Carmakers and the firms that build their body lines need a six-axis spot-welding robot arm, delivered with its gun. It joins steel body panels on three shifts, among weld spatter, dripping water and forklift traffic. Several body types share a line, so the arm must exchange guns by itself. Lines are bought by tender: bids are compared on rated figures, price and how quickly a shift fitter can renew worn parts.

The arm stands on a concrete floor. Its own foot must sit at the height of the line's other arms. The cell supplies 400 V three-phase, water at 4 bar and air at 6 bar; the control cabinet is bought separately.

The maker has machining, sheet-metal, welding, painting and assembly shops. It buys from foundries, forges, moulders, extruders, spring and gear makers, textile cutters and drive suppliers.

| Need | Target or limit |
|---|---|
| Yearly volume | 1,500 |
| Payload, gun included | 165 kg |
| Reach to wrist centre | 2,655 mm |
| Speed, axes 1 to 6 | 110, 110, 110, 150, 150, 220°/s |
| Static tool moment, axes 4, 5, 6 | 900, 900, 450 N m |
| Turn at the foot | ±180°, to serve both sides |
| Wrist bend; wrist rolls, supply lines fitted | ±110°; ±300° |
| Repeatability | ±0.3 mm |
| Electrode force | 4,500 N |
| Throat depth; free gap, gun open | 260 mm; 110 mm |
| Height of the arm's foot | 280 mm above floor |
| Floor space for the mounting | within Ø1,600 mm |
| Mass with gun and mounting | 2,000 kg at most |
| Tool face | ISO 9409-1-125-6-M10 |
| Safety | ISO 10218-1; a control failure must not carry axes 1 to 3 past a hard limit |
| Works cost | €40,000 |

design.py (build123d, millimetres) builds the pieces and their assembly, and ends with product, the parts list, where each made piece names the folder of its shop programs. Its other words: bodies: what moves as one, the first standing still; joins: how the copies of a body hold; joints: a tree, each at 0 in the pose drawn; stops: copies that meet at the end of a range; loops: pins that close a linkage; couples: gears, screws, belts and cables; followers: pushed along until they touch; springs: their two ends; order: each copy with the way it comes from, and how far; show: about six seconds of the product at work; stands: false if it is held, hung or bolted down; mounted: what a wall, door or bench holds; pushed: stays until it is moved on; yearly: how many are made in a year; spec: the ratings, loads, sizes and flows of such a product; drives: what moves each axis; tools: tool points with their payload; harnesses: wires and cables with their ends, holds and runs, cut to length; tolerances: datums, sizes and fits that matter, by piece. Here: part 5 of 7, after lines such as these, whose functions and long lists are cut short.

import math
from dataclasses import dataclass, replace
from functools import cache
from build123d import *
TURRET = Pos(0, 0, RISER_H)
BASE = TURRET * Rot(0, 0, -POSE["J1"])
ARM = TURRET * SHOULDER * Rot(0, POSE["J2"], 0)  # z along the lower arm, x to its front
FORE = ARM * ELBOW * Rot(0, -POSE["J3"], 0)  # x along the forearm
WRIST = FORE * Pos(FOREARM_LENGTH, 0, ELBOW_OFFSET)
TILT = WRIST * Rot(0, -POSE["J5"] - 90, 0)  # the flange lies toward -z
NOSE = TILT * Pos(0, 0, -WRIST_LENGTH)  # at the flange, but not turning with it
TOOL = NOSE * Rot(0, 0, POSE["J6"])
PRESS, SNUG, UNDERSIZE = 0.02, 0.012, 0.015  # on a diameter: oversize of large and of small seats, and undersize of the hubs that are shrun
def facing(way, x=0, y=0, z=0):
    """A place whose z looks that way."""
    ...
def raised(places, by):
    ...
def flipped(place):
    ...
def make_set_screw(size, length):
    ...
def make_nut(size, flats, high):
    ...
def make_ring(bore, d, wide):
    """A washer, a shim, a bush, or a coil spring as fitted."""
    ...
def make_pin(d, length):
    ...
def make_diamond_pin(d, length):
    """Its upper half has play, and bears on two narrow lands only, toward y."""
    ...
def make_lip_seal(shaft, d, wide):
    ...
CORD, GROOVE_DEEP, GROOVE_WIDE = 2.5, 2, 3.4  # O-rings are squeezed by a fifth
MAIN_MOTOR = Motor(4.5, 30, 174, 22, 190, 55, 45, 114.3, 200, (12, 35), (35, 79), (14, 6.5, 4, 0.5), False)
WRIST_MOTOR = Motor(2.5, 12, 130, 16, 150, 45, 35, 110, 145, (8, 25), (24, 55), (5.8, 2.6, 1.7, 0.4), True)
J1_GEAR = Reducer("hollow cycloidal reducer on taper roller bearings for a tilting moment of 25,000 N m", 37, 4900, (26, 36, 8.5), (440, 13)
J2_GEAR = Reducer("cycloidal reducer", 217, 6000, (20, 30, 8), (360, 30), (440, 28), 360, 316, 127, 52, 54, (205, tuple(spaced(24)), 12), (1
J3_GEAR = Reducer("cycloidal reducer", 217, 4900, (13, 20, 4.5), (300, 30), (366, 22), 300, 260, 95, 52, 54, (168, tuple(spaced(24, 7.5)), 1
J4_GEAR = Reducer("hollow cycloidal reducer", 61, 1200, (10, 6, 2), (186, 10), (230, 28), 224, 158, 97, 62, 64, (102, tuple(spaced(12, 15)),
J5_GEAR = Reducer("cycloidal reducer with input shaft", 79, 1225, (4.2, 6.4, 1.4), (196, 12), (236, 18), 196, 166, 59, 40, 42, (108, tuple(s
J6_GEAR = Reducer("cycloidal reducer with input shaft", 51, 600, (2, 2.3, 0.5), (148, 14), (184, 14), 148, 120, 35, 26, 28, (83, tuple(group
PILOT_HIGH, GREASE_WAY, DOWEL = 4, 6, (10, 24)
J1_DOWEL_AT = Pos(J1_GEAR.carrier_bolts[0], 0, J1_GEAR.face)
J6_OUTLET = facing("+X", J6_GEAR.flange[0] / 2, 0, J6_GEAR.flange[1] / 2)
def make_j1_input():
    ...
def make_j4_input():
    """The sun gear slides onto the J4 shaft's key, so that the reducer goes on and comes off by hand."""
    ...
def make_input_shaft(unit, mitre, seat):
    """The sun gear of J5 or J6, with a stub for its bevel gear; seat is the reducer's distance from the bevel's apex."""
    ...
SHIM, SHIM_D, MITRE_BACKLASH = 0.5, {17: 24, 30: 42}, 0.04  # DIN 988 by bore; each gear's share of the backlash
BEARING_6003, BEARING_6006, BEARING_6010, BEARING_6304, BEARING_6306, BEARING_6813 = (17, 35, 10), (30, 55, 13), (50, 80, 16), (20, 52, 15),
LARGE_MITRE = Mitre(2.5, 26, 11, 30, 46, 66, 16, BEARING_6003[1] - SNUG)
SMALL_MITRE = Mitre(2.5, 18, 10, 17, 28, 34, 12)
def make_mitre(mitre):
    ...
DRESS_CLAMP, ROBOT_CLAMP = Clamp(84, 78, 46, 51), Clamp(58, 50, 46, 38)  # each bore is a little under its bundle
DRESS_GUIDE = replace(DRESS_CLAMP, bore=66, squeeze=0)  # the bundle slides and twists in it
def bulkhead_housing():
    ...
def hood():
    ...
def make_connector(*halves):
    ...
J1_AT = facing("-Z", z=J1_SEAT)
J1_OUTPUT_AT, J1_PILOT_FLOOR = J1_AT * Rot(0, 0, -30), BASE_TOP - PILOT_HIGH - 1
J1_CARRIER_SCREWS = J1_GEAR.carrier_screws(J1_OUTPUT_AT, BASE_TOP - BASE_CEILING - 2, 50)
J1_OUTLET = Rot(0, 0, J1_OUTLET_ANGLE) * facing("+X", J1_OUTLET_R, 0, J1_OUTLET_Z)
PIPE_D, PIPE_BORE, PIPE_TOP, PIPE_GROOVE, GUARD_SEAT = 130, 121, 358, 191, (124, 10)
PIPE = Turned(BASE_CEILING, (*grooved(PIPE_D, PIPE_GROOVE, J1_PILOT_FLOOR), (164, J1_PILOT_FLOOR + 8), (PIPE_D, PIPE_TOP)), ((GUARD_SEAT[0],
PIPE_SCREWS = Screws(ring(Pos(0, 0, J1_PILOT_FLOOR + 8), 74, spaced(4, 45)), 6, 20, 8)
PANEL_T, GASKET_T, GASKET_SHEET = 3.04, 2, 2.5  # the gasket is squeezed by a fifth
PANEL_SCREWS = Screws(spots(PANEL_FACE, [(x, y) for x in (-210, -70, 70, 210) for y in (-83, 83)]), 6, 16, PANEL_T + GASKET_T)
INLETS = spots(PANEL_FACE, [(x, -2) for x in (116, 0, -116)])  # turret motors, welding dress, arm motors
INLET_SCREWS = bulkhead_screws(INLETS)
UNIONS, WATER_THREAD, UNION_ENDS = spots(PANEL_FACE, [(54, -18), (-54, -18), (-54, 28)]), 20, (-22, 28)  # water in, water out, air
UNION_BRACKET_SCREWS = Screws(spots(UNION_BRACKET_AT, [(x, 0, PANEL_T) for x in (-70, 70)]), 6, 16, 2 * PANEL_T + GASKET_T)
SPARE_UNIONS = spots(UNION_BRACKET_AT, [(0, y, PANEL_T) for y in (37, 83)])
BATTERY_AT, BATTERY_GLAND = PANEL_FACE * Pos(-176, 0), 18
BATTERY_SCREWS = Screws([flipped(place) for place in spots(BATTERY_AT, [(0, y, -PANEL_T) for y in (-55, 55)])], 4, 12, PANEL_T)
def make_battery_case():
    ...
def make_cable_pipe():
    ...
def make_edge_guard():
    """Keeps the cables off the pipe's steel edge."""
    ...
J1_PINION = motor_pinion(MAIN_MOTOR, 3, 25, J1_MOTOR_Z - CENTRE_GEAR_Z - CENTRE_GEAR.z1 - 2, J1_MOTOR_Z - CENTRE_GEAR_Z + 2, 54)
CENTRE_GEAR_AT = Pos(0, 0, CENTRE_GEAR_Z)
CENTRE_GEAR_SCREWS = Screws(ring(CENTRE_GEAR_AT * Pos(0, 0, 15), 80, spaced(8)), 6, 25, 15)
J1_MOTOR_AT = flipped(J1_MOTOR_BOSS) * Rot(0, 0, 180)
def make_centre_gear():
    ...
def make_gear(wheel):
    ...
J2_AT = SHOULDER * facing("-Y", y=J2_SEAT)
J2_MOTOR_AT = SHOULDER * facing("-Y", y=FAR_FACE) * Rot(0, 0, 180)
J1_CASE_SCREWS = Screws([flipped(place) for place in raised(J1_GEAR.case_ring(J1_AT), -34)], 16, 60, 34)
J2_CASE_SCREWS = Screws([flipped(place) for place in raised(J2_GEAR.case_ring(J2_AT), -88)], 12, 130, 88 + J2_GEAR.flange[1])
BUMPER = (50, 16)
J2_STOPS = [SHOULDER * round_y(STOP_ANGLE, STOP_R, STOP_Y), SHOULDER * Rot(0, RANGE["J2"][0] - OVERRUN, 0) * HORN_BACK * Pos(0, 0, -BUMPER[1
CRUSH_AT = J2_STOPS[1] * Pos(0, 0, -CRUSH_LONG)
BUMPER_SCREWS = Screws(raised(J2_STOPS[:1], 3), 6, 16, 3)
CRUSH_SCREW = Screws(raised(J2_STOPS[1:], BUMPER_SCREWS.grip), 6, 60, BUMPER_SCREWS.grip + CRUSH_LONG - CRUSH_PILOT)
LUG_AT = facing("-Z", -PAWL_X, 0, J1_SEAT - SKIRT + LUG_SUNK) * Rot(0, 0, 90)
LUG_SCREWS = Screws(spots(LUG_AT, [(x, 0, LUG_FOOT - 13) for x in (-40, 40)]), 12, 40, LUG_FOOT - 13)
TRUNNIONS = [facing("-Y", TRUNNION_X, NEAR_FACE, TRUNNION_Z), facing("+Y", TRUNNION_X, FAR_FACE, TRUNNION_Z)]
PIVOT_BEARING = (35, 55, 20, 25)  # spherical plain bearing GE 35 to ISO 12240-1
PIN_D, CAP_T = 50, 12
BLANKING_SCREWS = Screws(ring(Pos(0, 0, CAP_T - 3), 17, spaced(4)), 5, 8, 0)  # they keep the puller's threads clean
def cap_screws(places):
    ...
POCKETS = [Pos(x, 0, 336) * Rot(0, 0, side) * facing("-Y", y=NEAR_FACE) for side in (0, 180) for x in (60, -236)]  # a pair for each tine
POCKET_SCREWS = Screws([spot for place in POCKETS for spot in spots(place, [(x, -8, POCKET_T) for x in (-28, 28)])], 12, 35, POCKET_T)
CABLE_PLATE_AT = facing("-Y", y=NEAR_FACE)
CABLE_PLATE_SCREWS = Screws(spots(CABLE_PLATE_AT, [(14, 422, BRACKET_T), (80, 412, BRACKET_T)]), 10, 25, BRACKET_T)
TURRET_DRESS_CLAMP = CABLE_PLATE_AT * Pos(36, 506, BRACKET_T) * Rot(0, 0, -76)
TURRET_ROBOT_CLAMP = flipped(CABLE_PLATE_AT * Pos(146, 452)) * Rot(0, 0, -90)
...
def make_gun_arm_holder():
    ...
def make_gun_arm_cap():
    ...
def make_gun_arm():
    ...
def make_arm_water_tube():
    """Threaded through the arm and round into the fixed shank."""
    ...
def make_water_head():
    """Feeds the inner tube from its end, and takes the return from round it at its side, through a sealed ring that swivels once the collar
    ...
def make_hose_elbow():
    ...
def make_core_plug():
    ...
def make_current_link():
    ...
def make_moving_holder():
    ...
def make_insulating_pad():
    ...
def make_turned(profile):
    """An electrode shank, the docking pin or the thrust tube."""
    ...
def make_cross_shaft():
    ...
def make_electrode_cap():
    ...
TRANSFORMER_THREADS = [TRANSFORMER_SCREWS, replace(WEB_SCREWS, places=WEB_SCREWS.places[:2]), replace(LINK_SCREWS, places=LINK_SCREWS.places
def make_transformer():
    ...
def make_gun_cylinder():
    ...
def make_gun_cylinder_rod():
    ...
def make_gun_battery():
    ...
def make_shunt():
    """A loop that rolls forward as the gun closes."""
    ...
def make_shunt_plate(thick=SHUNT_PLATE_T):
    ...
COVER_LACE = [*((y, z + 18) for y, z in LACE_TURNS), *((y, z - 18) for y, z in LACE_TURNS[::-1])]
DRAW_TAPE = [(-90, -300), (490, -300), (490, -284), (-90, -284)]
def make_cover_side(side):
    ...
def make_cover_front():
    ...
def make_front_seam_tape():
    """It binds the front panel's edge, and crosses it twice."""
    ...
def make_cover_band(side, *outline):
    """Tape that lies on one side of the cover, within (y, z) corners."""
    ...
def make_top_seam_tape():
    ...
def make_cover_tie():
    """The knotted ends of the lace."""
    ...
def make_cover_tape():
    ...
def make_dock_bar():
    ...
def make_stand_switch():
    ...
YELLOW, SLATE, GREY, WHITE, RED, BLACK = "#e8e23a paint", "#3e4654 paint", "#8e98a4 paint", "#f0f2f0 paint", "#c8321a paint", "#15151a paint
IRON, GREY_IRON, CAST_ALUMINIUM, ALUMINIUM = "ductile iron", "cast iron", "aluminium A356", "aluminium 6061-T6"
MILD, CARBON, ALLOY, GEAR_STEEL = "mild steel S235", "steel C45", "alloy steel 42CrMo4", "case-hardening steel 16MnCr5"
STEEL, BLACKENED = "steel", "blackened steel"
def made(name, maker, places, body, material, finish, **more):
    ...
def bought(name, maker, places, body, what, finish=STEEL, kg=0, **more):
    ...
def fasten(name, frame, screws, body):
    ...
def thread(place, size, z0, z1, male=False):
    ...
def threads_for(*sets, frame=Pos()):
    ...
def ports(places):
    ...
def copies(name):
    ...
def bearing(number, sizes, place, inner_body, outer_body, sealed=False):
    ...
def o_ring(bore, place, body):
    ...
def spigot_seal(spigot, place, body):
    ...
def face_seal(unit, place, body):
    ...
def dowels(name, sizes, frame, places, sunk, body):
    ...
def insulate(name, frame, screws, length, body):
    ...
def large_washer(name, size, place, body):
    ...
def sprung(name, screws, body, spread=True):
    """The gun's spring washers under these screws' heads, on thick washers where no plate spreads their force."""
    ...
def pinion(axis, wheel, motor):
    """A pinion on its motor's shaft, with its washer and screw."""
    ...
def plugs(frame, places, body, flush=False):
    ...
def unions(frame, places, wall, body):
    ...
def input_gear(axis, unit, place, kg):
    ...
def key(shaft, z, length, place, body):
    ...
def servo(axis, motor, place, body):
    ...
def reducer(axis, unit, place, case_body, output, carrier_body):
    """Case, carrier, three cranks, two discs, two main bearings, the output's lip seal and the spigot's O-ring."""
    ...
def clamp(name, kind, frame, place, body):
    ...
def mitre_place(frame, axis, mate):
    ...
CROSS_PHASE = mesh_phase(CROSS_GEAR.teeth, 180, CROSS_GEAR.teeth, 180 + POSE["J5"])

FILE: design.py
fasten("Panel screw", BASE, replace(PANEL_SCREWS, places=[*PANEL_SCREWS.places[:5], PANEL_SCREWS.places[6], *UNION_BRACKET_SCREWS.places]), "base")
bought("Inlet connector", (make_connector, bulkhead_housing, hood), [BASE * place for place in INLETS], "base", "heavy-duty connector 500 V, size 24B for six modules, with hood and M40 gland", GREY, 0.7)
fasten("Inlet screw", BASE, INLET_SCREWS, "base")
unions(BASE, UNIONS + SPARE_UNIONS, PANEL_T, "base")
bought("Battery case", make_battery_case, BASE * BATTERY_AT, "base", "encoder back-up battery case with four 1.5 V C cells and a 0.5 A fuse, 6 V", "black plastic", 0.75, threads=threads_for(BATTERY_SCREWS, frame=BATTERY_AT))
fasten("Battery screw", BASE, BATTERY_SCREWS, "base")
made("Cable pipe", make_cable_pipe, BASE, "base", CARBON, STEEL)
fasten("Pipe screw", BASE, PIPE_SCREWS, "base")
bought("Edge guard", make_edge_guard, [BASE * facing("-Z", z=PIPE.start), BASE * Pos(0, 0, PIPE.end)], "base", "edge grommet for a 124 bore", "black plastic", material="PA6")
SEALS = {"pipe": spigot_seal(PIPE_D, BASE * Pos(0, 0, PIPE_GROOVE), "base"), "J1": face_seal(J1_GEAR, BASE * J1_AT, "base")}
UNITS = {"J1": reducer("J1", J1_GEAR, TURRET * J1_AT, "turret", BASE * J1_OUTPUT_AT, "base")}
bought("J1 dowel", (make_diamond_pin, *DOWEL), BASE * flipped(J1_OUTPUT_AT * J1_DOWEL_AT) * Pos(0, 0, -DOWEL[1] / 2), "base", "hardened diamond locating pin, {} x {}".format(*DOWEL))  # the pilot centres the carrier, and the pin only sets its angle
bought("J1 reducer input", make_j1_input, TURRET * J1_AT, "J1 centre gear", J1_GEAR.name, kg=4, threads=threads_for(CENTRE_GEAR_SCREWS, frame=J1_AT))
fasten("J1 carrier screw", BASE, J1_CARRIER_SCREWS, "base")
made("Centre gear", make_centre_gear, TURRET * CENTRE_GEAR_AT, "J1 centre gear", GEAR_STEEL, STEEL)
fasten("Centre gear screw", TURRET, CENTRE_GEAR_SCREWS, "J1 centre gear")

# Turret and J2
made("Turret", make_turret, TURRET, "turret", IRON, YELLOW)
fasten("J1 case screw", TURRET, J1_CASE_SCREWS, "turret")
bought("Pipe seal", (make_lip_seal, PIPE_D, 160, 12), TURRET * PIPE_SEAL_AT, "turret", "rotary shaft seal 130 x 160 x 12", "black rubber", material="rubber NBR")
MOTOR_PLACES = {"J1": TURRET * J1_MOTOR_AT, "J2": TURRET * J2_MOTOR_AT, "J3": FORE * J3_MOTOR_AT, **{axis: FORE * place for axis, place in WRIST_MOTORS.items()}}
MOTORS = {axis: servo(axis, WRIST_MOTOR if axis in SHAFTS else MAIN_MOTOR, place, "turret" if axis in ("J1", "J2") else "elbow") for axis, place in MOTOR_PLACES.items()}
MOTOR_GEARS = {"J1": pinion("J1", J1_PINION, MAIN_MOTOR)}
UNITS["J2"] = reducer("J2", J2_GEAR, TURRET * J2_AT, "turret", ARM * J2_OUTPUT_AT, "lower arm")
UNITS["J3"] = reducer("J3", J3_GEAR, FORE * J3_AT, "elbow", ARM * J3_OUTPUT_AT, "lower arm")
MOTOR_GEARS["J2"] = input_gear("J2", J2_GEAR, TURRET * J2_AT * Rot(0, 0, 180), 0.9)
made("J2 nut ring", (make_nut_ring, J2_GEAR), TURRET * J2_AT * Pos(0, 0, J2_GEAR.flange[1]), "turret", "structural steel S355", YELLOW)
fasten("J2 case screw", TURRET, J2_CASE_SCREWS, "turret")
made("Fork pocket", make_fork_pocket, [TURRET * place for place in POCKETS], "turret", "structural steel S355", BLACK)
fasten("Pocket screw", TURRET, POCKET_SCREWS, "turret")
made("Turret cable plate", make_turret_cable_plate, TURRET * CABLE_PLATE_AT, "turret", MILD, YELLOW)
fasten("Cable plate screw", TURRET, CABLE_PLATE_SCREWS, "turret")
made("Tie bracket", make_tie_bracket, [TURRET * place for place in TIE_BRACKETS], "turret", MILD, YELLOW)
fasten("Tie bracket screw", TURRET, TIE_BRACKET_SCREWS, "turret")
made("Index dog", make_index_dog, TURRET * DOG_AT, "turret", MILD, YELLOW)
fasten("Dog screw", TURRET, DOG_SCREWS, "turret")
made("Stop lug", make_stop_lug, TURRET * LUG_AT, "turret", CARBON, BLACKENED)
fasten("Lug screw", TURRET, LUG_SCREWS, "turret")

made("Crush tube", make_crush_tube, TURRET * CRUSH_AT, "turret", ALUMINIUM, "aluminium")
for axis, frame, seats, screws, body in (("J2", TURRET, J2_STOPS, BUMPER_SCREWS, "turret"), ("J3", FORE, J3_STOPS, J3_BUMPER_SCREWS, "elbow")):
    bought(f"{axis} bumper", make_bumper, [frame * place for place in seats], body, "rubber buffer {} x {} on a steel washer".format(*BUMPER), "black rubber", material="rubber NR")
    fasten("Bumper screw", frame, screws, body)
fasten("Crush tube screw", TURRET, CRUSH_SCREW, "turret")
bought("Spare terminal plate", make_terminal_plate, TURRET * TERMINAL_PLATE_AT, "turret", "user interface plate with blanked ports", "#9aa0a8 paint", 0.8)
fasten("Terminal plate screw", TURRET, TERMINAL_PLATE_SCREWS, "turret")
for name, place in TURRET_GUIDES.items():
    clamp(name, DRESS_GUIDE, TURRET, place, "turret")
clamp("turret dress", DRESS_CLAMP, TURRET, TURRET_DRESS_CLAMP, "turret")
clamp("turret", ROBOT_CLAMP, TURRET, TURRET_ROBOT_CLAMP, "turret")

# Lower arm
made("Lower arm", make_lower_arm, ARM, "lower arm", IRON, YELLOW)
fasten("J2 carrier screw", ARM, J2_CARRIER_SCREWS, "lower arm")
fasten("J3 carrier screw", ARM, J3_CARRIER_SCREWS, "lower arm")
made("Arm cover", make_arm_cover, ARM * ARM_FACE, "lower arm", MILD, YELLOW)
fasten("Arm cover screw", ARM, ARM_COVER_SCREWS, "lower arm")
made("Arm bridge", make_arm_bridge, ARM * BRIDGE_AT, "lower arm", MILD, YELLOW)
fasten("Bridge screw", ARM, BRIDGE_SCREWS, "lower arm")
made("Arm hood", make_arm_hood, ARM * HOOD_AT, "lower arm", MILD, YELLOW)
fasten("Hood screw", ARM, HOOD_SCREWS, "lower arm")
made("Arm dress plate", make_arm_dress_plate, ARM * ARM_FACE, "lower arm", MILD, YELLOW)
fasten("Dress plate screw", ARM, DRESS_PLATE_SCREWS, "lower arm")
for where, dress_place, robot_place in zip(("lower", "upper"), ARM_DRESS_CLAMPS, ARM_ROBOT_CLAMPS):
    clamp(f"{where} dress", DRESS_CLAMP, ARM, dress_place, "lower arm")
    clamp(where, ROBOT_CLAMP, ARM, robot_place, "lower arm")

# Balancer
made("Balancer barrel", make_balancer_barrel, BALANCER, "balancer", GREY_IRON, YELLOW)
made("Balancer front plate", make_balancer_front_plate, BALANCER, "balancer", IRON, YELLOW)
fasten("Barrel screw", BALANCER, BARREL_SCREWS, "balancer")
made("Balancer cover", make_balancer_cover, BALANCER * REAR_COVER_AT, "balancer", MILD, YELLOW)
fasten("Balancer cover screw", BALANCER, REAR_COVER_SCREWS, "balancer")
made("Guide bush", make_guide_bush, BALANCER, "balancer", "phosphor bronze", "bronze")
fasten("Bush screw", BALANCER, BUSH_SCREWS, "balancer")
bought("Rod wiper", (make_lip_seal, *WIPER), BALANCER * facing("-Z", z=BUSH.end - 1), "balancer", "metal-cased wiper {} x {} x {}".format(*WIPER), "black rubber", material="rubber NBR")
made("Balancer rod", make_balancer_rod, ROD, "balancer rod", ALLOY, "chrome", threads=[thread(Pos(), ROD_THREAD, ROD_PROFILE.start, ROD_SEAT - 10, True), thread(Pos(), ROD_THREAD, ROD_PROFILE.end, 6 - EYE_SHANK, True)])
made("Spring seat", make_spring_seat, ROD, "balancer rod", CARBON, STEEL)
bought("Rod nut", (make_nut, ROD_THREAD, 46, 30), ROD * Pos(0, 0, ROD_NUT - 30), "balancer rod", "prevailing-torque nut ISO 10513, M30 x 2", threads=[thread(Pos(), ROD_THREAD, 0, 30)])
made("Rod eye", make_rod_eye, EYE_AT, "balancer rod", "structural steel S355", BLACKENED, threads=[thread(facing("+X"), ROD_THREAD, EYE_SHANK, 28)])
bought("Eye lock screw", (make_set_screw, *LOCK_SCREW), ROD * LOCK_SCREW_AT, "balancer rod", "brass-tipped socket set screw M{} x {}".format(*LOCK_SCREW), BLACKENED, threads=[thread(Pos(), LOCK_SCREW[0], LOCK_SCREW[1], 1.5, True)])
for n, (name, (wire, outside, _)) in enumerate(SPRINGS.items()):
    made(name, (make_ring, outside - 2 * wire, outside, SPRING_LENGTH), ROD * Pos(0, 0, ROD_SEAT + n * SPRING_STEP), "balancer", "spring steel", BLACKENED)
made("Trunnion", make_trunnion, [TURRET * place for place in TRUNNIONS], "turret", ALLOY, BLACKENED)
fasten("Trunnion screw", TURRET, cap_screws(TRUNNIONS), "turret")
for place in TRUNNIONS:
    fasten("Blanking screw", TURRET * place, BLANKING_SCREWS, "turret")
CAP_PLUGS = plugs(TURRET, raised(TRUNNIONS, CAP_T), "turret")
TRUNNION_BEARINGS = [bearing("GE35", PIVOT_BEARING, BALANCER * place, "turret", "balancer", True) for place in raised(BARREL_BOSSES, -PIVOT_BEARING[2])]
EYE_BEARING = bearing("GE35", PIVOT_BEARING, EYE_AT * Pos(0, 0, -PIVOT_BEARING[2] / 2), "lower arm", "balancer rod", True)
made("Eye pin", make_eye_pin, ARM * EYE_PIN_AT, "lower arm", ALLOY, BLACKENED)
fasten("Eye pin screw", ARM, cap_screws([EYE_PIN_AT]), "lower arm")
large_washer("End washer", END_SCREW.size, ARM * EYE_PIN_AT * Pos(0, 0, EYE_PIN_END - END_WASHER[2]), "lower arm")
fasten("End screw", ARM * EYE_PIN_AT, END_SCREW, "lower arm")

# Elbow, forearm and the three wrist shafts
made("Elbow housing", make_elbow_housing, FORE, "elbow", IRON, YELLOW)
made("Elbow cover", make_elbow_cover, FORE * ELBOW_COVER_AT, "elbow", MILD, YELLOW)
fasten("Elbow cover screw", FORE, ELBOW_COVER_SCREWS, "elbow")
MOTOR_GEARS["J3"] = input_gear("J3", J3_GEAR, FORE * J3_AT, 0.8)
made("J3 nut ring", (make_nut_ring, J3_GEAR), FORE * J3_AT * Pos(0, 0, J3_GEAR.flange[1]), "elbow", "structural steel S355", YELLOW)
fasten("J3 case screw", FORE, J3_CASE_SCREWS, "elbow")
MOTOR_SCREWS = {axis: fasten("Wrist motor screw" if axis in SHAFTS else "Main motor screw", Pos(), (WRIST_MOTOR if axis in SHAFTS else MAIN_MOTOR).screws(place), "turret" if axis in ("J1", "J2") else "elbow") for axis, place in MOTOR_PLACES.items()}
AXIS = FORE * along(0)
SHAFT_KEYS, SHAFT_ENDS = {}, {}
for axis, shaft in SHAFTS.items():
    turned = AXIS * Rot(0, 0, shaft.turn)
    MOTOR_GEARS[axis] = pinion(axis, PINIONS[axis], WRIST_MOTOR)
    made(f"{axis} wheel", (make_gear, WHEELS[axis]), turned * Pos(0, 0, GEAR_PLANE[axis]), f"{axis} shaft", GEAR_STEEL, STEEL)
    made(f"{axis} shaft", (make_shaft, shaft), turned, f"{axis} shaft", "structural steel S355", STEEL)
    SHAFT_ENDS[axis] = [made(f"{axis} {side} journal", (make_journal, shaft, n), turned, f"{axis} shaft", CARBON, STEEL)[0] for n, side in enumerate(("rear", "front"))]
    SHAFT_KEYS[axis] = [key(*seat, turned, f"{axis} shaft") for seat in shaft.keys]
J4_BEARINGS = [bearing("6010", BEARING_6010, AXIS * Pos(0, 0, x), "J4 shaft", "elbow", True) for x in (J4_SHOULDERS[0] - BEARING_6010[2], J4_SHOULDERS[1])]
J5_BEARINGS = [bearing("6006", BEARING_6006, AXIS * Pos(0, 0, GEAR_PLANE["J4"]), "J5 shaft", "J4 shaft", True), bearing("6306", BEARING_6306, AXIS * Pos(0, 0, J5_SHOULDERS[1]), "J5 shaft", "wrist", True)]
J6_BEARINGS = [bearing("6003", BEARING_6003, AXIS * Pos(0, 0, x), "J6 shaft", body, True) for x, body in ((J6_SHAFT.profile.start, "elbow"), (J6_SHOULDERS[1], "J5 shaft"))]
made("Bearing plate", make_bearing_plate, AXIS, "elbow", CARBON, STEEL)
SEALS["plate"] = spigot_seal(PLATE_SPIGOT, AXIS * Pos(0, 0, PLATE_GROOVE), "elbow")
for name, (d, wide, x) in SHAFT_SEALS.items():
    lip_to_grease = Pos(0, 0, x) if x < ADAPTER_X else facing("-Z", z=x + wide)
    bought(name, (make_lip_seal, SEAL_TRACK, d, wide), AXIS * lip_to_grease, "elbow", f"rotary shaft seal {SEAL_TRACK:.0f} x {d} x {wide}", "black rubber", material="rubber NBR")
made("Forearm", make_forearm, AXIS, "elbow", CAST_ALUMINIUM, YELLOW)
dowels("Forearm dowel", DOWEL, FORE, FOREARM_DOWELS, 12, "elbow")
bought("Forearm washer", (make_ring, *FOREARM_WASHER), [FORE * place for place in raised(FOREARM_SCREWS.places, -FOREARM_WASHER[2])], "elbow", "hardened washer EN 14399-5, M12", BLACKENED)
fasten("Forearm screw", FORE, FOREARM_SCREWS, "elbow")
made("J4 adapter", make_j4_adapter, AXIS, "elbow", CARBON, YELLOW)
fasten("Adapter screw", FORE, ADAPTER_SCREWS, "elbow")
UNITS["J4"] = reducer("J4", J4_GEAR, FORE * J4_AT, "elbow", WRIST * J4_OUTPUT_AT, "wrist")
bought("J4 reducer input", make_j4_input, FORE * J4_AT, "J4 shaft", J4_GEAR.name, kg=1.2)
fasten("J4 case screw", FORE, J4_CASE_SCREWS, "elbow")
made("Elbow deck", make_elbow_deck, FORE, "elbow", MILD, YELLOW)
made("Dress bracket", make_dress_bracket, FORE * DRESS_BRACKET_AT, "elbow", MILD, YELLOW)
fasten("Deck screw", FORE, DECK_SCREWS, "elbow")
made("Tie bracket", make_tie_bracket, FORE * ELBOW_TIE_BRACKET, "elbow", MILD, YELLOW)
fasten("Elbow bracket screw", FORE, ELBOW_TIE_SCREWS, "elbow")
clamp("elbow dress", DRESS_CLAMP, FORE, ELBOW_DRESS_CLAMP, "elbow")
clamp("elbow", ROBOT_CLAMP, FORE, ELBOW_ROBOT_CLAMP, "elbow")
JUNCTION_PAIR, USER_PAIR = (f"heavy-duty connector set {kind}: bulkhead housing with locking levers, hood with gland, and both inserts" for kind in ("500 V, size 24B for six modules", "size 6B for 10 A contacts"))
bought("User socket", make_user_socket, [FORE * place for place in USER_SOCKETS], "elbow", USER_PAIR, GREY, 0.17)
bought("User plug", make_user_plug, [FORE * place for place in USER_SOCKETS], "elbow", USER_PAIR, GREY, 0.18)
fasten("User socket screw", FORE, USER_SOCKET_SCREWS, "elbow")
made("Junction plate", make_junction_plate, FORE * JUNCTION_AT, "elbow", MILD, YELLOW)
fasten("Junction plate screw", FORE, JUNCTION_SCREWS, "elbow")
bought("Junction socket", (make_connector, bulkhead_housing), FORE * JUNCTION_SOCKET_AT, "elbow", JUNCTION_PAIR, GREY, 0.35)
bought("Junction plug", (make_connector, hood), FORE * JUNCTION_SOCKET_AT, "elbow", JUNCTION_PAIR, GREY, 0.45)
fasten("Junction socket screw", FORE, JUNCTION_SOCKET_SCREWS, "elbow")
unions(FORE, JUNCTION_UNIONS, JUNCTION.thick, "elbow")

# Wrist
made("Wrist body", make_wrist_body, WRIST, "wrist", IRON, YELLOW)
fasten("Wrist screw", WRIST, WRIST_SCREWS, "wrist")
bought("Neck pad", make_neck_pad, WRIST, "wrist", "self-adhesive rubber pad 36 x 28", "black rubber", material="rubber NBR")
made("Thrust tube", (make_turned, THRUST_TUBE), AXIS, "wrist", ALUMINIUM, "aluminium")
bought("Shim 56", (make_ring, 56, BEARING_6306[1] - 0.1, SHIM), AXIS * Pos(0, 0, THRUST_TUBE.end), "wrist", "shim DIN 988, 56 x 72, chosen from 0.2 to 0.8 thick to take up the bearing's end play")
SEALS["J4"] = face_seal(J4_GEAR, WRIST * J4_OUTPUT_AT, "wrist")
UNITS["J5"] = reducer("J5", J5_GEAR, WRIST * J5_AT, "wrist", TILT * J5_AT, "tilt")
SEALS["J5"] = face_seal(J5_GEAR, TILT * J5_AT, "tilt")
UNITS["J6"] = reducer("J6", J6_GEAR, TILT * J6_AT, "tilt", TOOL * J6_OUTPUT_AT, "tool")
fasten("J5 case screw", WRIST, J5_CASE_SCREWS, "wrist")
J5_INPUT = mitre_place(WRIST, (0, 1, 0), (-1, 0, 0))
UPPER_CROSS = mitre_place(WRIST, (0, -1, 0), (-1, 0, 0))
LOWER_CROSS = mitre_place(TILT * CROSS_AXES[1], (0, -1, 0), (0, 0, -1)) * Rot(0, 0, CROSS_PHASE)
J6_INPUT = mitre_place(TILT * CROSS_AXES[1], (0, 0, -1), (0, -1, 0)) * Rot(0, 0, -CROSS_PHASE)
bought("J5 reducer input", (make_input_shaft, J5_GEAR, LARGE_MITRE, J5_SEAT), J5_INPUT * Pos(0, 0, J5_SEAT), "J5 input", J5_GEAR.name, kg=0.6)
bought("J6 reducer input", (make_input_shaft, J6_GEAR, SMALL_MITRE, J6_SEAT - CROSS_CENTRES), J6_INPUT * Pos(0, 0, J6_SEAT - CROSS_CENTRES), "J6 input", J6_GEAR.name, kg=0.25)
INPUT_KEYS = {body: key(mitre.bore, mitre.key_at, mitre.key, place, body) for body, mitre, place in (("J5 input", LARGE_MITRE, J5_INPUT), ("J6 input", SMALL_MITRE, J6_INPUT))}
MITRES = {}
for name, mitre, gears in (
    ("Large mitre gear", LARGE_MITRE, {"J5 shaft": mitre_place(WRIST, (-1, 0, 0), (0, 1, 0)), "J5 input": J5_INPUT}),
    ("Small mitre gear", SMALL_MITRE, {"J6 shaft": mitre_place(WRIST, (-1, 0, 0), (0, -1, 0)), "upper cross": UPPER_CROSS, "lower cross": LOWER_CROSS, "J6 input": J6_INPUT}),
):
    for body, place in gears.items():
        MITRES[body] = [
            *bought(f"Shim {mitre.bore}", (make_ring, mitre.bore + 0.1, SHIM_D[mitre.bore], SHIM), place * Pos(0, 0, mitre.back), body, f"shim DIN 988, {mitre.bore} x {SHIM_D[mitre.bore]}, chosen from 0.3 to 0.7 thick for the mesh"),
            *bought(name, (make_mitre, mitre), place, body, f"case-hardened and lapped mitre gear, module {mitre.module}, {mitre.teeth} teeth, bore {mitre.bore} with keyway"),
        ]
CROSS_PARTS = []
for body, place, housing in (("upper cross", UPPER_CROSS, "wrist"), ("lower cross", LOWER_CROSS, "tilt")):
    made("Cross shaft", make_cross_shaft, place, body, ALLOY, STEEL)
    made("Cross gear", (make_gear, CROSS_GEAR), place * Pos(0, 0, CROSS_GEAR_Y), body, GEAR_STEEL, STEEL)
    CROSS_PARTS.append((
        [key(17, z, SMALL_MITRE.key, place, body) for z in (SMALL_MITRE.key_at, CROSS_GEAR_Y + 9)],
        bearing("6304", BEARING_6304, place * Pos(0, 0, CROSS_BEARING_Y), body, housing),
        bearing("6003", BEARING_6003, place * Pos(0, 0, -CASE_OUT), body, "tilt", True),
    ))
SUPPORT_BEARING = bearing("6813", BEARING_6813, UPPER_CROSS * Pos(0, 0, SUPPORT_Y), "wrist", "tilt", True)
made("Tilt housing", make_tilt_housing, TILT, "tilt", IRON, YELLOW)
bought("Tilt seal", (make_lip_seal, *TILT_SEAL), TILT * facing("+Y", y=CASE_IN - TILT_SEAL[2] - 0.5), "tilt", "rotary shaft seal {} x {} x {}".format(*TILT_SEAL), "black rubber", material="rubber NBR")
dowels("Cover dowel", COVER_DOWEL, TILT, COVER_DOWELS, 12, "tilt")
made("Cover gasket", make_cover_gasket, TILT * COVER_GASKET_AT, "tilt", "card", "#4a4a48 card")
made("Wrist cover", make_wrist_cover, TILT, "tilt", CAST_ALUMINIUM, YELLOW)
fasten("Wrist cover screw", TILT, COVER_SCREWS, "tilt")
made("Tilt cheek", make_tilt_cheek, TILT, "tilt", IRON, YELLOW)
fasten("J5 carrier screw", TILT, J5_CARRIER_SCREWS, "tilt")
fasten("Cheek screw", TILT, CHEEK_SCREWS, "tilt")
dowels("Cheek dowel", DOWEL, TILT, CHEEK_DOWELS, 12, "tilt")
fasten("J6 case screw", TILT, J6_CASE_SCREWS, "tilt")
made("Tool flange", make_tool_flange, TOOL, "tool", CARBON, BLACKENED)
fasten("Flange screw", TOOL, J6_CARRIER_SCREWS, "tool")
PLUGS = {
    "turret": plugs(TURRET, TURRET_PLUGS, "turret") + plugs(BASE, [J1_OUTLET], "base", True),
    "elbow": plugs(FORE, ELBOW_PLUGS, "elbow") + plugs(FORE, [J4_INLET], "elbow", True),
    "wrist": plugs(WRIST, [J4_OUTLET, J5_INLET], "wrist", True) + plugs(TILT, [*COVER_PLUGS, J5_OUTLET], "tilt") + plugs(TILT * J6_AT, [J6_OUTLET], "tilt", True),
}

# Dress pack
RETRACTOR = "dress pack retractor for 3 inch conduit, with steel bushes in its feet"
WRIST_KIT = "dress pack wrist holder for 3 inch conduit"
bought("Retractor tray", make_retractor_tray, FORE, "elbow", RETRACTOR, "#17171f plastic", 3.2, material="PA6")
bought("Retractor lid", make_retractor_lid, FORE, "elbow", RETRACTOR, "#17171f plastic", 2.8, material="PA6")
bought("Retractor mouth", make_retractor_mouth, FORE * facing("+X", 0, LANE_NEAR, MOUTH_Z), "elbow", RETRACTOR, "#17171f plastic", 0.5, material="PA6")
bought("Retractor anchor", make_retractor_anchor, FORE * FIXED_END, "elbow", RETRACTOR, "#17171f plastic", 0.1, material="PA6")
bought("Retractor latch", make_retractor_latch, [FORE * place for place in LATCHES], "elbow", RETRACTOR, "stainless steel", 0.06)
for n, place in enumerate(PROTECTORS, 1):
    bought("Conduit protector", make_protector, FORE * place, f"protector {n}", "clip-on protector ring for 3 inch conduit", "#17171f plastic", 0.1, material="PA6")
made("Guide stay", make_guide_stay, WRIST, "wrist", MILD, "black paint")
fasten("Stay screw", WRIST, STAY_SCREWS, "wrist")

bought("Conduit guide", make_conduit_guide, WRIST, "wrist", "split ball clamp for 3 inch conduit, with M8 inserts in its foot", "#17171f plastic", 0.2, material="PA6", threads=threads_for(GUIDE_SCREWS))
fasten("Conduit guide screw", WRIST, GUIDE_SCREWS, "wrist")
bought("Wrist clamp", make_wrist_clamp, NOSE, "tilt", WRIST_KIT, "aluminium", 1.3, threads=threads_for(COLLAR_SCREW))
fasten("Collar screw", NOSE, COLLAR_SCREW, "tilt")
bought("Conduit holder", make_conduit_holder, NOSE * HOLDER_AT, "tilt", WRIST_KIT, "#17171f plastic", 0.9, material="PA6")
bought("Cable star", make_cable_star, NOSE * HOLDER_AT, "tilt", WRIST_KIT, "#e0641e rubber", 0.08, material="rubber NBR")
bought("Star clip", (make_ring, 82, 84, 9), NOSE * HOLDER_AT * Pos(0, 0, HOLDER_END - 12), "tilt", WRIST_KIT, "stainless steel", 0.02)

# Changer and gun
CHANGER = (
    "pneumatic swivel tool changer 200 kg that stays locked without air: the master turns endlessly in an insulated ring, with rotary passages for water and air and slip rings for the welding supply, the servo gun and the signals; "
    "with power, signal and water modules, a 5/2 double-solenoid valve, and locked, unlocked, tool-present and pressure sensors"
)
CYLINDER = f"electric cylinder for spot guns, 400 V servo with brake and roller screw, 4,500 N, {GUN_STROKE} stroke"
made("Insulating disc", make_insulating_disc, TOOL, "tool", "phenolic laminate", "#3a2a1c plastic")
bought("Tool dowel", (make_pin, TOOL_DOWEL[0] + 5 * PRESS, TOOL_DOWEL[1]), TOOL * TOOL_DOWEL_AT * Pos(0, 0, -10), "tool", "insulating dowel {} x {}".format(*TOOL_DOWEL), "#3a2a1c plastic", material="phenolic laminate")
bought("Changer master", make_changer_master, TOOL, "tool", CHANGER, BLACK, 7)
bought("Swivel ring", make_swivel_ring, NOSE, "tilt", CHANGER, BLACK, 3.5, threads=threads_for(SWIVEL_SCREW))
fasten("Swivel screw", NOSE, SWIVEL_SCREW, "tilt")
insulate("Changer bush", TOOL, CHANGER_BUSHES, 18, "tool")
bought("Changer washer", (make_ring, *CHANGER_WASHER), [TOOL * place for place in CHANGER_BUSHES.places], "tool", "thick washer DIN 7349, M10", BLACKENED)
fasten("Changer screw", TOOL, CHANGER_SCREWS, "tool")
bought("Changer tool plate", make_changer_tool_plate, TOOL, "tool", CHANGER, "#44484c paint", 5.5)
MODULES = []
for half, glands, frame, body in zip(HALVES, (MASTER_PORTS, TOOL_PORTS), (NOSE, TOOL), ("tilt", "tool")):
    fitted = lambda name, maker, places, finish, kg=0: bought(name, maker, [frame * half * place for place in places], body, CHANGER, finish, kg)
    MODULES.append([
        *fitted("Signal module", make_signal_module, [Pos()], BLACK, 0.6), *fitted("Air module", make_air_module, [Pos()], BLACK, 0.5), *fitted("Supply module", make_supply_module, [Pos()], "#44484c paint", 1),
        *fitted("Module screw", make_module_screw, MODULE_SCREWS, "stainless steel"), *fitted("Module lamp", make_module_lamp, MODULE_LAMPS, "#b4e632 plastic"), *fitted("Lock sensor", make_lock_sensor, LOCK_SENSORS, "stainless steel"),
        *bought("Module gland", make_module_gland, [frame * port for port in glands.values()], body, CHANGER, "stainless steel"),
    ])
made("Bracket top", make_bracket_top, TOOL, "tool", MILD, RED)
made("Bracket cheek", make_bracket_cheek, [TOOL * place for place in BRACKET_CHEEKS], "tool", MILD, RED)
made("Bracket web", make_bracket_web, GUN, "tool", MILD, RED)
fasten("Bracket screw", TOOL, BRACKET_SCREWS, "tool")
fasten("Web screw", GUN, WEB_SCREWS, "tool")
dowels("Bracket dowel", DOWEL, TOOL, BRACKET_DOWELS, 12, "tool")
dowels("Web dowel", DOWEL, GUN, WEB_DOWELS, 12, "tool")
made("Gun side plate", make_gun_side_plate, [GUN * place for place in SIDE_PLATES], "tool", ALUMINIUM, "aluminium")
fasten("Side plate screw", GUN, SIDE_SCREWS, "tool")
made("Gun rear block", make_gun_rear_block, GUN, "tool", ALUMINIUM, "aluminium")
made("Gun arm holder", make_gun_arm_holder, GUN, "tool", "copper", "copper")
made("Gun arm cap", make_gun_arm_cap, GUN, "tool", "copper", "copper")
dowels("Arm dowel", DOWEL, GUN, [ARM_DOWEL_AT], 11, "tool")
dowels("Holder dowel", DOWEL, GUN, HOLDER_DOWELS, DOWEL[1], "tool")
made("Gun arm", make_gun_arm, GUN, "tool", "copper CuCr1Zr", "#45424e paint")  # RWMA class 2, aged after bending
bought("Core plug", make_core_plug, GUN * GUN_ARM_TIP, "tool", "brass cup plug DIN 443, 16", "brass", material="brass")
bought("Arm water tube", make_arm_water_tube, GUN, "tool", "PU tube 6 x 4", "green plastic", material="TPU")
bought("Water head", make_water_head, GUN * GUN_ARM_ROOT, "tool", "coaxial water head M20 with O-ring collar, swivelling side port and push-in collets", "brass", material="brass", threads=[thread(Pos(), WATER_HEAD_THREAD[0], 0, -WATER_HEAD_THREAD[1], True), *ports([HEAD_PORT])])
SEALS["water head"] = o_ring(WATER_HEAD_SEAL, GUN * GUN_ARM_ROOT * Pos(0, 0, GROOVE_DEEP / 2), "tool")
for body, places in (("tool", [*TRANSFORMER_PORTS, GUN_ARM_ROOT * HEAD_PORT]), ("electrode", RAM_PORTS)):
    bought("Hose elbow", make_hose_elbow, [GUN * place for place in places], body, "swivel push-in elbow M10 for 8 mm hose, with sealing ring", "brass", material="brass", threads=[thread(Pos(), PORT_THREAD[0], 0, -PORT_THREAD[1], True)])
fasten("Gun arm screw", GUN, GUN_ARM_SCREWS, "tool")
made("Current link", make_current_link, GUN, "tool", "copper", "copper")
sprung("Link", LINK_SCREWS, "tool")
fasten("Link screw", GUN, LINK_SCREWS, "tool")
bought("Bond washer", (make_ring, *BOND_WASHER), [GUN * place for place in raised(BOND_SCREWS.places, -BOND_SCREWS.grip)], "tool", "ISO7089 M6", "zinc steel")
fasten("Bond screw", GUN, BOND_SCREWS, "tool")
bought("Gun battery", make_gun_battery, GUN * GUN_BATTERY_AT, "tool", "encoder back-up battery case with a 6 V lithium pack and a 0.5 A fuse", "black plastic", 0.12)
fasten("Gun battery screw", GUN, GUN_BATTERY_SCREWS, "tool")
bought("Welding transformer", make_transformer, GUN, "tool", "water-cooled MFDC welding transformer 500 V 1,000 Hz 100 kVA, with thermostats on winding and diodes and a manifold for both electrodes", "#30343c paint", 19, threads=threads_for(*TRANSFORMER_THREADS) + ports(TRANSFORMER_PORTS))
bought("Gun cylinder", make_gun_cylinder, GUN, "tool", CYLINDER, BLACK, 10, threads=threads_for(CYLINDER_SCREWS))
bought("Gun cylinder rod", make_gun_cylinder_rod, GUN, "electrode", CYLINDER, kg=1.8, threads=threads_for(RAM_SCREWS))
made("Moving holder", make_moving_holder, GUN, "electrode", "copper", "copper")
made("Insulating pad", make_insulating_pad, GUN, "electrode", "phenolic laminate", "#3a2a1c plastic")
insulate("Holder bush", GUN, RAM_BUSHES, 33, "electrode")
sprung("Holder", RAM_SCREWS, "electrode")
fasten("Moving holder screw", GUN, RAM_SCREWS, "electrode")
MOVING_TIP = GUN * facing("-Z", z=-GUN_OPENING)
bought("Deflector tube", (make_ring, WATER_TUBE_D - 1, WATER_TUBE_D + 2 * PRESS, DEFLECTOR_LONG), MOVING_TIP * Pos(0, 0, WATER_TUBE_END), "electrode", f"brass water tube for electrodes, 6 x 0.5 x {DEFLECTOR_LONG}", "brass", material="brass")
made("Fixed shank", (make_turned, FIXED_SHANK), GUN, "tool", "copper", "copper")
made("Moving shank", (make_turned, MOVING_SHANK), MOVING_TIP, "electrode", "copper", "copper")
SHUNT = "laminated leaf shunt of 0.1 mm copper strip, 500 mm2, sleeved, with press-welded ends"
for body, place, plate, screws in (("tool", GUN, SHUNT_PLATES[1], SHUNT_SCREWS.places[2:]), ("electrode", MOVING_TIP, SHUNT_PLATES[0], SHUNT_SCREWS.places[:2])):
    bought("Electrode cap", make_electrode_cap, place, body, "electrode cap ISO 5821, 16 x 22", "copper", material="copper")
    bought("Shunt end", (make_shunt_plate, SHUNT_T), GUN * plate * Pos(0, 0, -SHUNT_T), body, SHUNT, "copper", material="copper")
    made("Shunt plate", make_shunt_plate, GUN * plate, body, "stainless steel 304", "stainless steel")
    sprung("Shunt", replace(SHUNT_SCREWS, places=screws), body, False)
    fasten("Shunt screw", GUN, replace(SHUNT_SCREWS, places=screws), body)
bought("Shunt", make_shunt, GUN, "tool", SHUNT, "copper", material="copper")
COVER, TIE_TAPE = GUN * COVER_AT, "woven glass-fibre tie tape"
bought("Cover tape", make_cover_tape, [COVER * Pos(place.position.X, 0) for place in SIDE_PLATES], "tool", "self-adhesive hook-and-loop tape", "white fabric", material="fabric")
made("Gun cover front", make_cover_front, COVER, "tool", "fabric", "white fabric")
for hand, side in (("right", 1), ("left", -1)):
    made(f"Gun cover {hand}", (make_cover_side, side), COVER, "tool", "fabric", "white fabric")  # its folds are set over a pad, not by gathering
    bought(f"Draw tape {hand}", (make_cover_band, side, *DRAW_TAPE), COVER, "tool", TIE_TAPE, "white fabric", material="fabric")
for name, maker in (("Top seam tape", make_top_seam_tape), ("Front seam tape", make_front_seam_tape)):
    bought(name, maker, COVER, "tool", "woven glass-fibre seam tape", "white fabric", material="fabric")
bought("Cover lace", (make_cover_band, -1, *COVER_LACE), COVER, "tool", TIE_TAPE, "white fabric", material="fabric")
bought("Cover tie", make_cover_tie, COVER, "tool", TIE_TAPE, "white fabric", material="fabric")
made("Dock bar", make_dock_bar, TOOL * DOCK_AT, "tool", ALUMINIUM, "aluminium")
fasten("Dock screw", TOOL, DOCK_SCREWS, "tool")
made("Dock pin", (make_turned, DOCK_PIN), TOOL * DOCK_AT * DOCK_PIN_AT, "tool", CARBON, BLACKENED)
bought("Stand switch", make_stand_switch, TOOL, "tool", "tongue safety switch 24 V", "#e0203c plastic", 0.15)
fasten("Switch screw", TOOL, SWITCH_SCREWS, "tool")

if __name__ == "__main__":
    assembly = Compound(children=[
        *copies("Floor flange"),  # Floor flange
        *copies("Riser drum"),  # Riser drum
        *copies("Riser rib"),  # Riser rib
        *copies("Riser deck"),  # Riser deck
        *copies("Anchor stud"),  # Anchor stud
        *copies("Anchor washer"),  # Anchor washer
        *copies("Anchor nut"),  # Anchor nut
        *copies("Locating pin"),  # Locating pin
        *copies("Gauge fork"),  # Gauge fork
        *copies("Gauge screw"),  # Gauge screw
        *copies("Base"),  # Base
        *copies("Base washer"),  # Base washer
        *copies("Base bolt"),  # Base bolt
        *copies("Earth washer"),  # Earth washer
        *copies("Earth screw"),  # Earth screw
        *copies("Stop pawl"),  # Stop pawl
        *copies("Pawl buffer"),  # Pawl buffer
        *copies("Pawl pin"),  # Pawl pin
        *copies("Purge elbow"),  # Purge elbow
        *copies("Panel gasket"),  # Panel gasket
        *copies("Connector panel"),  # Connector panel
        *copies("Tie shelf"),  # Tie shelf
        *copies("Union bracket"),  # Union bracket
        *copies("Panel screw"),  # Panel screw
        *copies("Inlet connector"),  # Inlet connector
        *copies("Inlet screw"),  # Inlet screw
        *copies("Water union"),  # Water union
        *copies("Union nut"),  # Union nut
        *copies("Battery case"),  # Battery case
        *copies("Battery screw"),  # Battery screw
        *copies("Cable pipe"),  # Cable pipe
        *copies("Pipe screw"),  # Pipe screw
        *copies("Edge guard"),  # Edge guard
        *copies("O-ring 126"),  # O-ring 126
        *copies("O-ring 305"),  # O-ring 305
        *copies("J1 reducer case"),  # J1 reducer case
        *copies("J1 reducer carrier"),  # J1 reducer carrier
        *copies("J1 reducer crank"),  # J1 reducer crank
        *copies("J1 reducer cycloid disc"),  # J1 reducer cycloid disc
        *copies("J1 reducer main bearing"),  # J1 reducer main bearing
        *copies("J1 reducer lip seal"),  # J1 reducer lip seal
        *copies("O-ring 436"),  # O-ring 436
        *copies("J1 dowel"),  # J1 dowel
        *copies("J1 reducer input"),  # J1 reducer input
        *copies("J1 carrier screw"),  # J1 carrier screw
        *copies("Centre gear"),  # Centre gear
        *copies("Centre gear screw"),  # Centre gear screw
        *copies("Turret"),  # Turret
        *copies("J1 case screw"),  # J1 case screw
        *copies("Pipe seal"),  # Pipe seal
        *copies("Main motor stator"),  # Main motor stator
        *copies("Main motor rotor"),  # Main motor rotor
        *copies("Main motor brake"),  # Main motor brake
        *copies("Main motor encoder"),  # Main motor encoder
        *copies("O-ring 110"),  # O-ring 110
        *copies("Wrist motor stator"),  # Wrist motor stator
        *copies("Wrist motor rotor"),  # Wrist motor rotor
        *copies("Wrist motor brake"),  # Wrist motor brake
        *copies("Wrist motor encoder"),  # Wrist motor encoder
        *copies("O-ring 106"),  # O-ring 106
        *copies("J1 pinion"),  # J1 pinion
        *copies("Pinion washer M12"),  # Pinion washer M12
        *copies("Pinion screw M12"),  # Pinion screw M12
        *copies("J2 reducer case"),  # J2 reducer case
        *copies("J2 reducer carrier"),  # J2 reducer carrier
        *copies("J2 reducer crank"),  # J2 reducer crank
        *copies("J2 reducer cycloid disc"),  # J2 reducer cycloid disc
        *copies("J2 reducer main bearing"),  # J2 reducer main bearing
        *copies("J2 reducer lip seal"),  # J2 reducer lip seal
        *copies("O-ring 356"),  # O-ring 356
        *copies("J3 reducer case"),  # J3 reducer case
        *copies("J3 reducer carrier"),  # J3 reducer carrier
        *copies("J3 reducer crank"),  # J3 reducer crank
        *copies("J3 reducer cycloid disc"),  # J3 reducer cycloid disc
        *copies("J3 reducer main bearing"),  # J3 reducer main bearing
        *copies("J3 reducer lip seal"),  # J3 reducer lip seal
        *copies("O-ring 296"),  # O-ring 296
        *copies("J2 reducer input"),  # J2 reducer input
        *copies("J2 input screw"),  # J2 input screw
        *copies("J2 nut ring"),  # J2 nut ring
        *copies("J2 case screw"),  # J2 case screw
        *copies("Fork pocket"),  # Fork pocket
        *copies("Pocket screw"),  # Pocket screw
        *copies("Turret cable plate"),  # Turret cable plate
        *copies("Cable plate screw"),  # Cable plate screw
        *copies("Tie bracket"),  # Tie bracket
        *copies("Tie bracket screw"),  # Tie bracket screw
        *copies("Index dog"),  # Index dog
        *copies("Dog screw"),  # Dog screw
        *copies("Stop lug"),  # Stop lug
        *copies("Lug screw"),  # Lug screw
        *copies("Crush tube"),  # Crush tube
        *copies("J2 bumper"),  # J2 bumper
        *copies("Bumper screw"),  # Bumper screw
        *copies("J3 bumper"),  # J3 bumper
        *copies("Crush tube screw"),  # Crush tube screw
        *copies("Spare terminal plate"),  # Spare terminal plate
        *copies("Terminal plate screw"),  # Terminal plate screw
        *copies("Guide block"),  # Guide block
        *copies("Dress strap"),  # Dress strap
        *copies("Strap screw"),  # Strap screw
        *copies("Dress block"),  # Dress block
        *copies("Cable block"),  # Cable block
        *copies("Cable strap"),  # Cable strap
        *copies("Lower arm"),  # Lower arm
        *copies("J2 carrier screw"),  # J2 carrier screw
        *copies("J3 carrier screw"),  # J3 carrier screw
        *copies("Arm cover"),  # Arm cover
        *copies("Arm cover screw"),  # Arm cover screw
        *copies("Arm bridge"),  # Arm bridge
        *copies("Bridge screw"),  # Bridge screw
        *copies("Arm hood"),  # Arm hood
        *copies("Hood screw"),  # Hood screw
        *copies("Arm dress plate"),  # Arm dress plate
        *copies("Dress plate screw"),  # Dress plate screw
        *copies("Balancer barrel"),  # Balancer barrel
        *copies("Balancer front plate"),  # Balancer front plate
        *copies("Barrel screw"),  # Barrel screw
        *copies("Balancer cover"),  # Balancer cover
        *copies("Balancer cover screw"),  # Balancer cover screw
        *copies("Guide bush"),  # Guide bush
        *copies("Bush screw"),  # Bush screw
        *copies("Rod wiper"),  # Rod wiper
        *copies("Balancer rod"),  # Balancer rod
        *copies("Spring seat"),  # Spring seat
        *copies("Rod nut"),  # Rod nut
        *copies("Rod eye"),  # Rod eye
        *copies("Eye lock screw"),  # Eye lock screw
        *copies("Outer spring"),  # Outer spring
        *copies("Middle spring"),  # Middle spring
        *copies("Inner spring"),  # Inner spring
        *copies("Trunnion"),  # Trunnion
        *copies("Trunnion screw"),  # Trunnion screw
        *copies("Blanking screw"),  # Blanking screw
        *copies("Grease plug"),  # Grease plug
        *copies("Bearing GE35 inner ring"),  # Bearing GE35 inner ring
        *copies("Bearing GE35 outer ring"),  # Bearing GE35 outer ring
        *copies("Eye pin"),  # Eye pin
        *copies("Eye pin screw"),  # Eye pin screw
        *copies("End washer"),  # End washer
        *copies("End screw"),  # End screw
        *copies("Elbow housing"),  # Elbow housing
        *copies("Elbow cover"),  # Elbow cover
        *copies("Elbow cover screw"),  # Elbow cover screw
        *copies("J3 reducer input"),  # J3 reducer input
        *copies("J3 input screw"),  # J3 input screw
        *copies("J3 nut ring"),  # J3 nut ring
        *copies("J3 case screw"),  # J3 case screw
        *copies("Main motor screw"),  # Main motor screw
        *copies("Wrist motor screw"),  # Wrist motor screw
        *copies("J4 pinion"),  # J4 pinion
        *copies("Pinion washer M8"),  # Pinion washer M8
        *copies("Pinion screw M8"),  # Pinion screw M8
        *copies("J4 wheel"),  # J4 wheel
        *copies("J4 shaft"),  # J4 shaft
        *copies("J4 rear journal"),  # J4 rear journal
        *copies("J4 front journal"),  # J4 front journal
        *copies("Key 6x16"),  # Key 6x16
        *copies("Key 6x28"),  # Key 6x28
        *copies("J5 pinion"),  # J5 pinion
        *copies("J5 wheel"),  # J5 wheel
        *copies("J5 shaft"),  # J5 shaft
        *copies("J5 rear journal"),  # J5 rear journal
        *copies("J5 front journal"),  # J5 front journal
        *copies("J6 pinion"),  # J6 pinion
        *copies("J6 wheel"),  # J6 wheel
        *copies("J6 shaft"),  # J6 shaft
        *copies("J6 rear journal"),  # J6 rear journal
        *copies("J6 front journal"),  # J6 front journal
        *copies("Key 5x12"),  # Key 5x12
        *copies("Bearing 6010 inner ring"),  # Bearing 6010 inner ring
        *copies("Bearing 6010 outer ring"),  # Bearing 6010 outer ring
        *copies("Bearing 6006 inner ring"),  # Bearing 6006 inner ring
        *copies("Bearing 6006 outer ring"),  # Bearing 6006 outer ring
        *copies("Bearing 6306 inner ring"),  # Bearing 6306 inner ring
        *copies("Bearing 6306 outer ring"),  # Bearing 6306 outer ring
        *copies("Bearing 6003 inner ring"),  # Bearing 6003 inner ring
        *copies("Bearing 6003 outer ring"),  # Bearing 6003 outer ring
        *copies("Bearing plate"),  # Bearing plate
        *copies("O-ring 144"),  # O-ring 144
        *copies("Gearbox seal"),  # Gearbox seal
        *copies("Adapter seal"),  # Adapter seal
        *copies("Forearm"),  # Forearm
        *copies("Forearm dowel"),  # Forearm dowel
        *copies("Forearm washer"),  # Forearm washer
        *copies("Forearm screw"),  # Forearm screw
        *copies("J4 adapter"),  # J4 adapter
        *copies("Adapter screw"),  # Adapter screw
        *copies("J4 reducer case"),  # J4 reducer case
        *copies("J4 reducer carrier"),  # J4 reducer carrier
        *copies("J4 reducer crank"),  # J4 reducer crank
        *copies("J4 reducer cycloid disc"),  # J4 reducer cycloid disc
        *copies("J4 reducer main bearing"),  # J4 reducer main bearing
        *copies("J4 reducer lip seal"),  # J4 reducer lip seal
        *copies("O-ring 182"),  # O-ring 182
        *copies("J4 reducer input"),  # J4 reducer input
        *copies("J4 case screw"),  # J4 case screw
        *copies("Elbow deck"),  # Elbow deck
        *copies("Dress bracket"),  # Dress bracket
        *copies("Deck screw"),  # Deck screw
        *copies("Elbow bracket screw"),  # Elbow bracket screw
        *copies("User socket"),  # User socket
        *copies("User plug"),  # User plug
        *copies("User socket screw"),  # User socket screw
        *copies("Junction plate"),  # Junction plate
        *copies("Junction plate screw"),  # Junction plate screw
        *copies("Junction socket"),  # Junction socket
        *copies("Junction plug"),  # Junction plug
        *copies("Junction socket screw"),  # Junction socket screw
        *copies("Wrist body"),  # Wrist body
        *copies("Wrist screw"),  # Wrist screw
        *copies("Neck pad"),  # Neck pad
        *copies("Thrust tube"),  # Thrust tube
        *copies("Shim 56"),  # Shim 56
        *copies("O-ring 112"),  # O-ring 112
        *copies("J5 reducer case"),  # J5 reducer case
        *copies("J5 reducer carrier"),  # J5 reducer carrier
        *copies("J5 reducer crank"),  # J5 reducer crank
        *copies("J5 reducer cycloid disc"),  # J5 reducer cycloid disc
        *copies("J5 reducer main bearing"),  # J5 reducer main bearing
        *copies("J5 reducer lip seal"),  # J5 reducer lip seal
        *copies("O-ring 192"),  # O-ring 192
        *copies("O-ring 80"),  # O-ring 80
        *copies("J6 reducer case"),  # J6 reducer case
        *copies("J6 reducer carrier"),  # J6 reducer carrier
        *copies("J6 reducer crank"),  # J6 reducer crank
        *copies("J6 reducer cycloid disc"),  # J6 reducer cycloid disc
        *copies("J6 reducer main bearing"),  # J6 reducer main bearing
        *copies("J6 reducer lip seal"),  # J6 reducer lip seal
        *copies("J5 case screw"),  # J5 case screw
        *copies("J5 reducer input"),  # J5 reducer input
        *copies("J6 reducer input"),  # J6 reducer input
        *copies("Shim 30"),  # Shim 30
        *copies("Large mitre gear"),  # Large mitre gear
        *copies("Shim 17"),  # Shim 17
        *copies("Small mitre gear"),  # Small mitre gear
        *copies("Cross shaft"),  # Cross shaft
        *copies("Cross gear"),  # Cross gear
        *copies("Bearing 6304 inner ring"),  # Bearing 6304 inner ring
        *copies("Bearing 6304 outer ring"),  # Bearing 6304 outer ring
        *copies("Bearing 6813 inner ring"),  # Bearing 6813 inner ring
        *copies("Bearing 6813 outer ring"),  # Bearing 6813 outer ring
        *copies("Tilt housing"),  # Tilt housing
        *copies("Tilt seal"),  # Tilt seal
        *copies("Cover dowel"),  # Cover dowel
        *copies("Cover gasket"),  # Cover gasket
        *copies("Wrist cover"),  # Wrist cover
        *copies("Wrist cover screw"),  # Wrist cover screw
        *copies("Tilt cheek"),  # Tilt cheek
        *copies("J5 carrier screw"),  # J5 carrier screw
        *copies("Cheek screw"),  # Cheek screw
        *copies("Cheek dowel"),  # Cheek dowel
        *copies("J6 case screw"),  # J6 case screw
        *copies("Tool flange"),  # Tool flange
        *copies("Flange screw"),  # Flange screw
        *copies("Flush plug"),  # Flush plug
        *copies("Retractor tray"),  # Retractor tray
        *copies("Retractor lid"),  # Retractor lid
        *copies("Retractor mouth"),  # Retractor mouth
        *copies("Retractor anchor"),  # Retractor anchor
        *copies("Retractor latch"),  # Retractor latch
        *copies("Conduit protector"),  # Conduit protector
        *copies("Guide stay"),  # Guide stay
        *copies("Stay screw"),  # Stay screw
        *copies("Conduit guide"),  # Conduit guide
        *copies("Conduit guide screw"),  # Conduit guide screw
        *copies("Wrist clamp"),  # Wrist clamp
        *copies("Collar screw"),  # Collar screw
        *copies("Conduit holder"),  # Conduit holder
        *copies("Cable star"),  # Cable star
        *copies("Star clip"),  # Star clip
        *copies("Insulating disc"),  # Insulating disc
        *copies("Tool dowel"),  # Tool dowel
        *copies("Changer master"),  # Changer master
        *copies("Swivel ring"),  # Swivel ring
        *copies("Swivel screw"),  # Swivel screw
        *copies("Changer bush"),  # Changer bush
        *copies("Changer washer"),  # Changer washer
        *copies("Changer screw"),  # Changer screw
        *copies("Changer tool plate"),  # Changer tool plate
        *copies("Signal module"),  # Signal module
        *copies("Air module"),  # Air module
        *copies("Supply module"),  # Supply module
        *copies("Module screw"),  # Module screw
        *copies("Module lamp"),  # Module lamp
        *copies("Lock sensor"),  # Lock sensor
        *copies("Module gland"),  # Module gland
        *copies("Bracket top"),  # Bracket top
        *copies("Bracket cheek"),  # Bracket cheek
        *copies("Bracket web"),  # Bracket web
        *copies("Bracket screw"),  # Bracket screw
        *copies("Web screw"),  # Web screw
        *copies("Bracket dowel"),  # Bracket dowel
        *copies("Web dowel"),  # Web dowel
        *copies("Gun side plate"),  # Gun side plate
        *copies("Side plate screw"),  # Side plate screw
        *copies("Gun rear block"),  # Gun rear block
        *copies("Gun arm holder"),  # Gun arm holder
        *copies("Gun arm cap"),  # Gun arm cap
        *copies("Arm dowel"),  # Arm dowel
        *copies("Holder dowel"),  # Holder dowel
        *copies("Gun arm"),  # Gun arm
        *copies("Core plug"),  # Core plug
        *copies("Arm water tube"),  # Arm water tube
        *copies("Water head"),  # Water head
        *copies("O-ring 22"),  # O-ring 22
        *copies("Hose elbow"),  # Hose elbow
        *copies("Gun arm screw"),  # Gun arm screw
        *copies("Current link"),  # Current link
        *copies("Link washer"),  # Link washer
        *copies("Link spring washer"),  # Link spring washer
        *copies("Link screw"),  # Link screw
        *copies("Bond washer"),  # Bond washer
        *copies("Bond screw"),  # Bond screw
        *copies("Gun battery"),  # Gun battery
        *copies("Gun battery screw"),  # Gun battery screw
        *copies("Welding transformer"),  # Welding transformer
        *copies("Gun cylinder"),  # Gun cylinder
        *copies("Gun cylinder rod"),  # Gun cylinder rod
        *copies("Moving holder"),  # Moving holder
        *copies("Insulating pad"),  # Insulating pad
        *copies("Holder bush"),  # Holder bush
        *copies("Holder washer"),  # Holder washer
        *copies("Holder spring washer"),  # Holder spring washer
        *copies("Moving holder screw"),  # Moving holder screw
        *copies("Deflector tube"),  # Deflector tube
        *copies("Fixed shank"),  # Fixed shank
        *copies("Moving shank"),  # Moving shank
        *copies("Electrode cap"),  # Electrode cap
        *copies("Shunt end"),  # Shunt end
        *copies("Shunt plate"),  # Shunt plate
        *copies("Shunt spring washer"),  # Shunt spring washer
        *copies("Shunt screw"),  # Shunt screw
        *copies("Shunt"),  # Shunt
        *copies("Cover tape"),  # Cover tape
        *copies("Gun cover front"),  # Gun cover front
        *copies("Gun cover right"),  # Gun cover right
        *copies("Draw tape right"),  # Draw tape right
        *copies("Gun cover left"),  # Gun cover left
        *copies("Draw tape left"),  # Draw tape left
        *copies("Top seam tape"),  # Top seam tape
        *copies("Front seam tape"),  # Front seam tape
        *copies("Cover lace"),  # Cover lace
        *copies("Cover tie"),  # Cover tie
        *copies("Dock bar"),  # Dock bar
        *copies("Dock screw"),  # Dock screw
        *copies("Dock pin"),  # Dock pin
        *copies("Stand switch"),  # Stand switch
        *copies("Switch screw"),  # Switch screw
    ])

# ---------------------------------------------------------------- order of assembly

UP, DOWN, AHEAD, BACK, NEAR, FAR = (0, 0, 1), (0, 0, -1), (1, 0, 0), (-1, 0, 0), (0, -1, 0), (0, 1, 0)


def point(frame, *at):
    return [round(value, 3) for value in (frame * Pos(*at or (0, 0, 0))).position]


def way(frame, direction=UP):
    return [round(value, 6) for value in (frame * Pos(*direction)).position - frame.position]
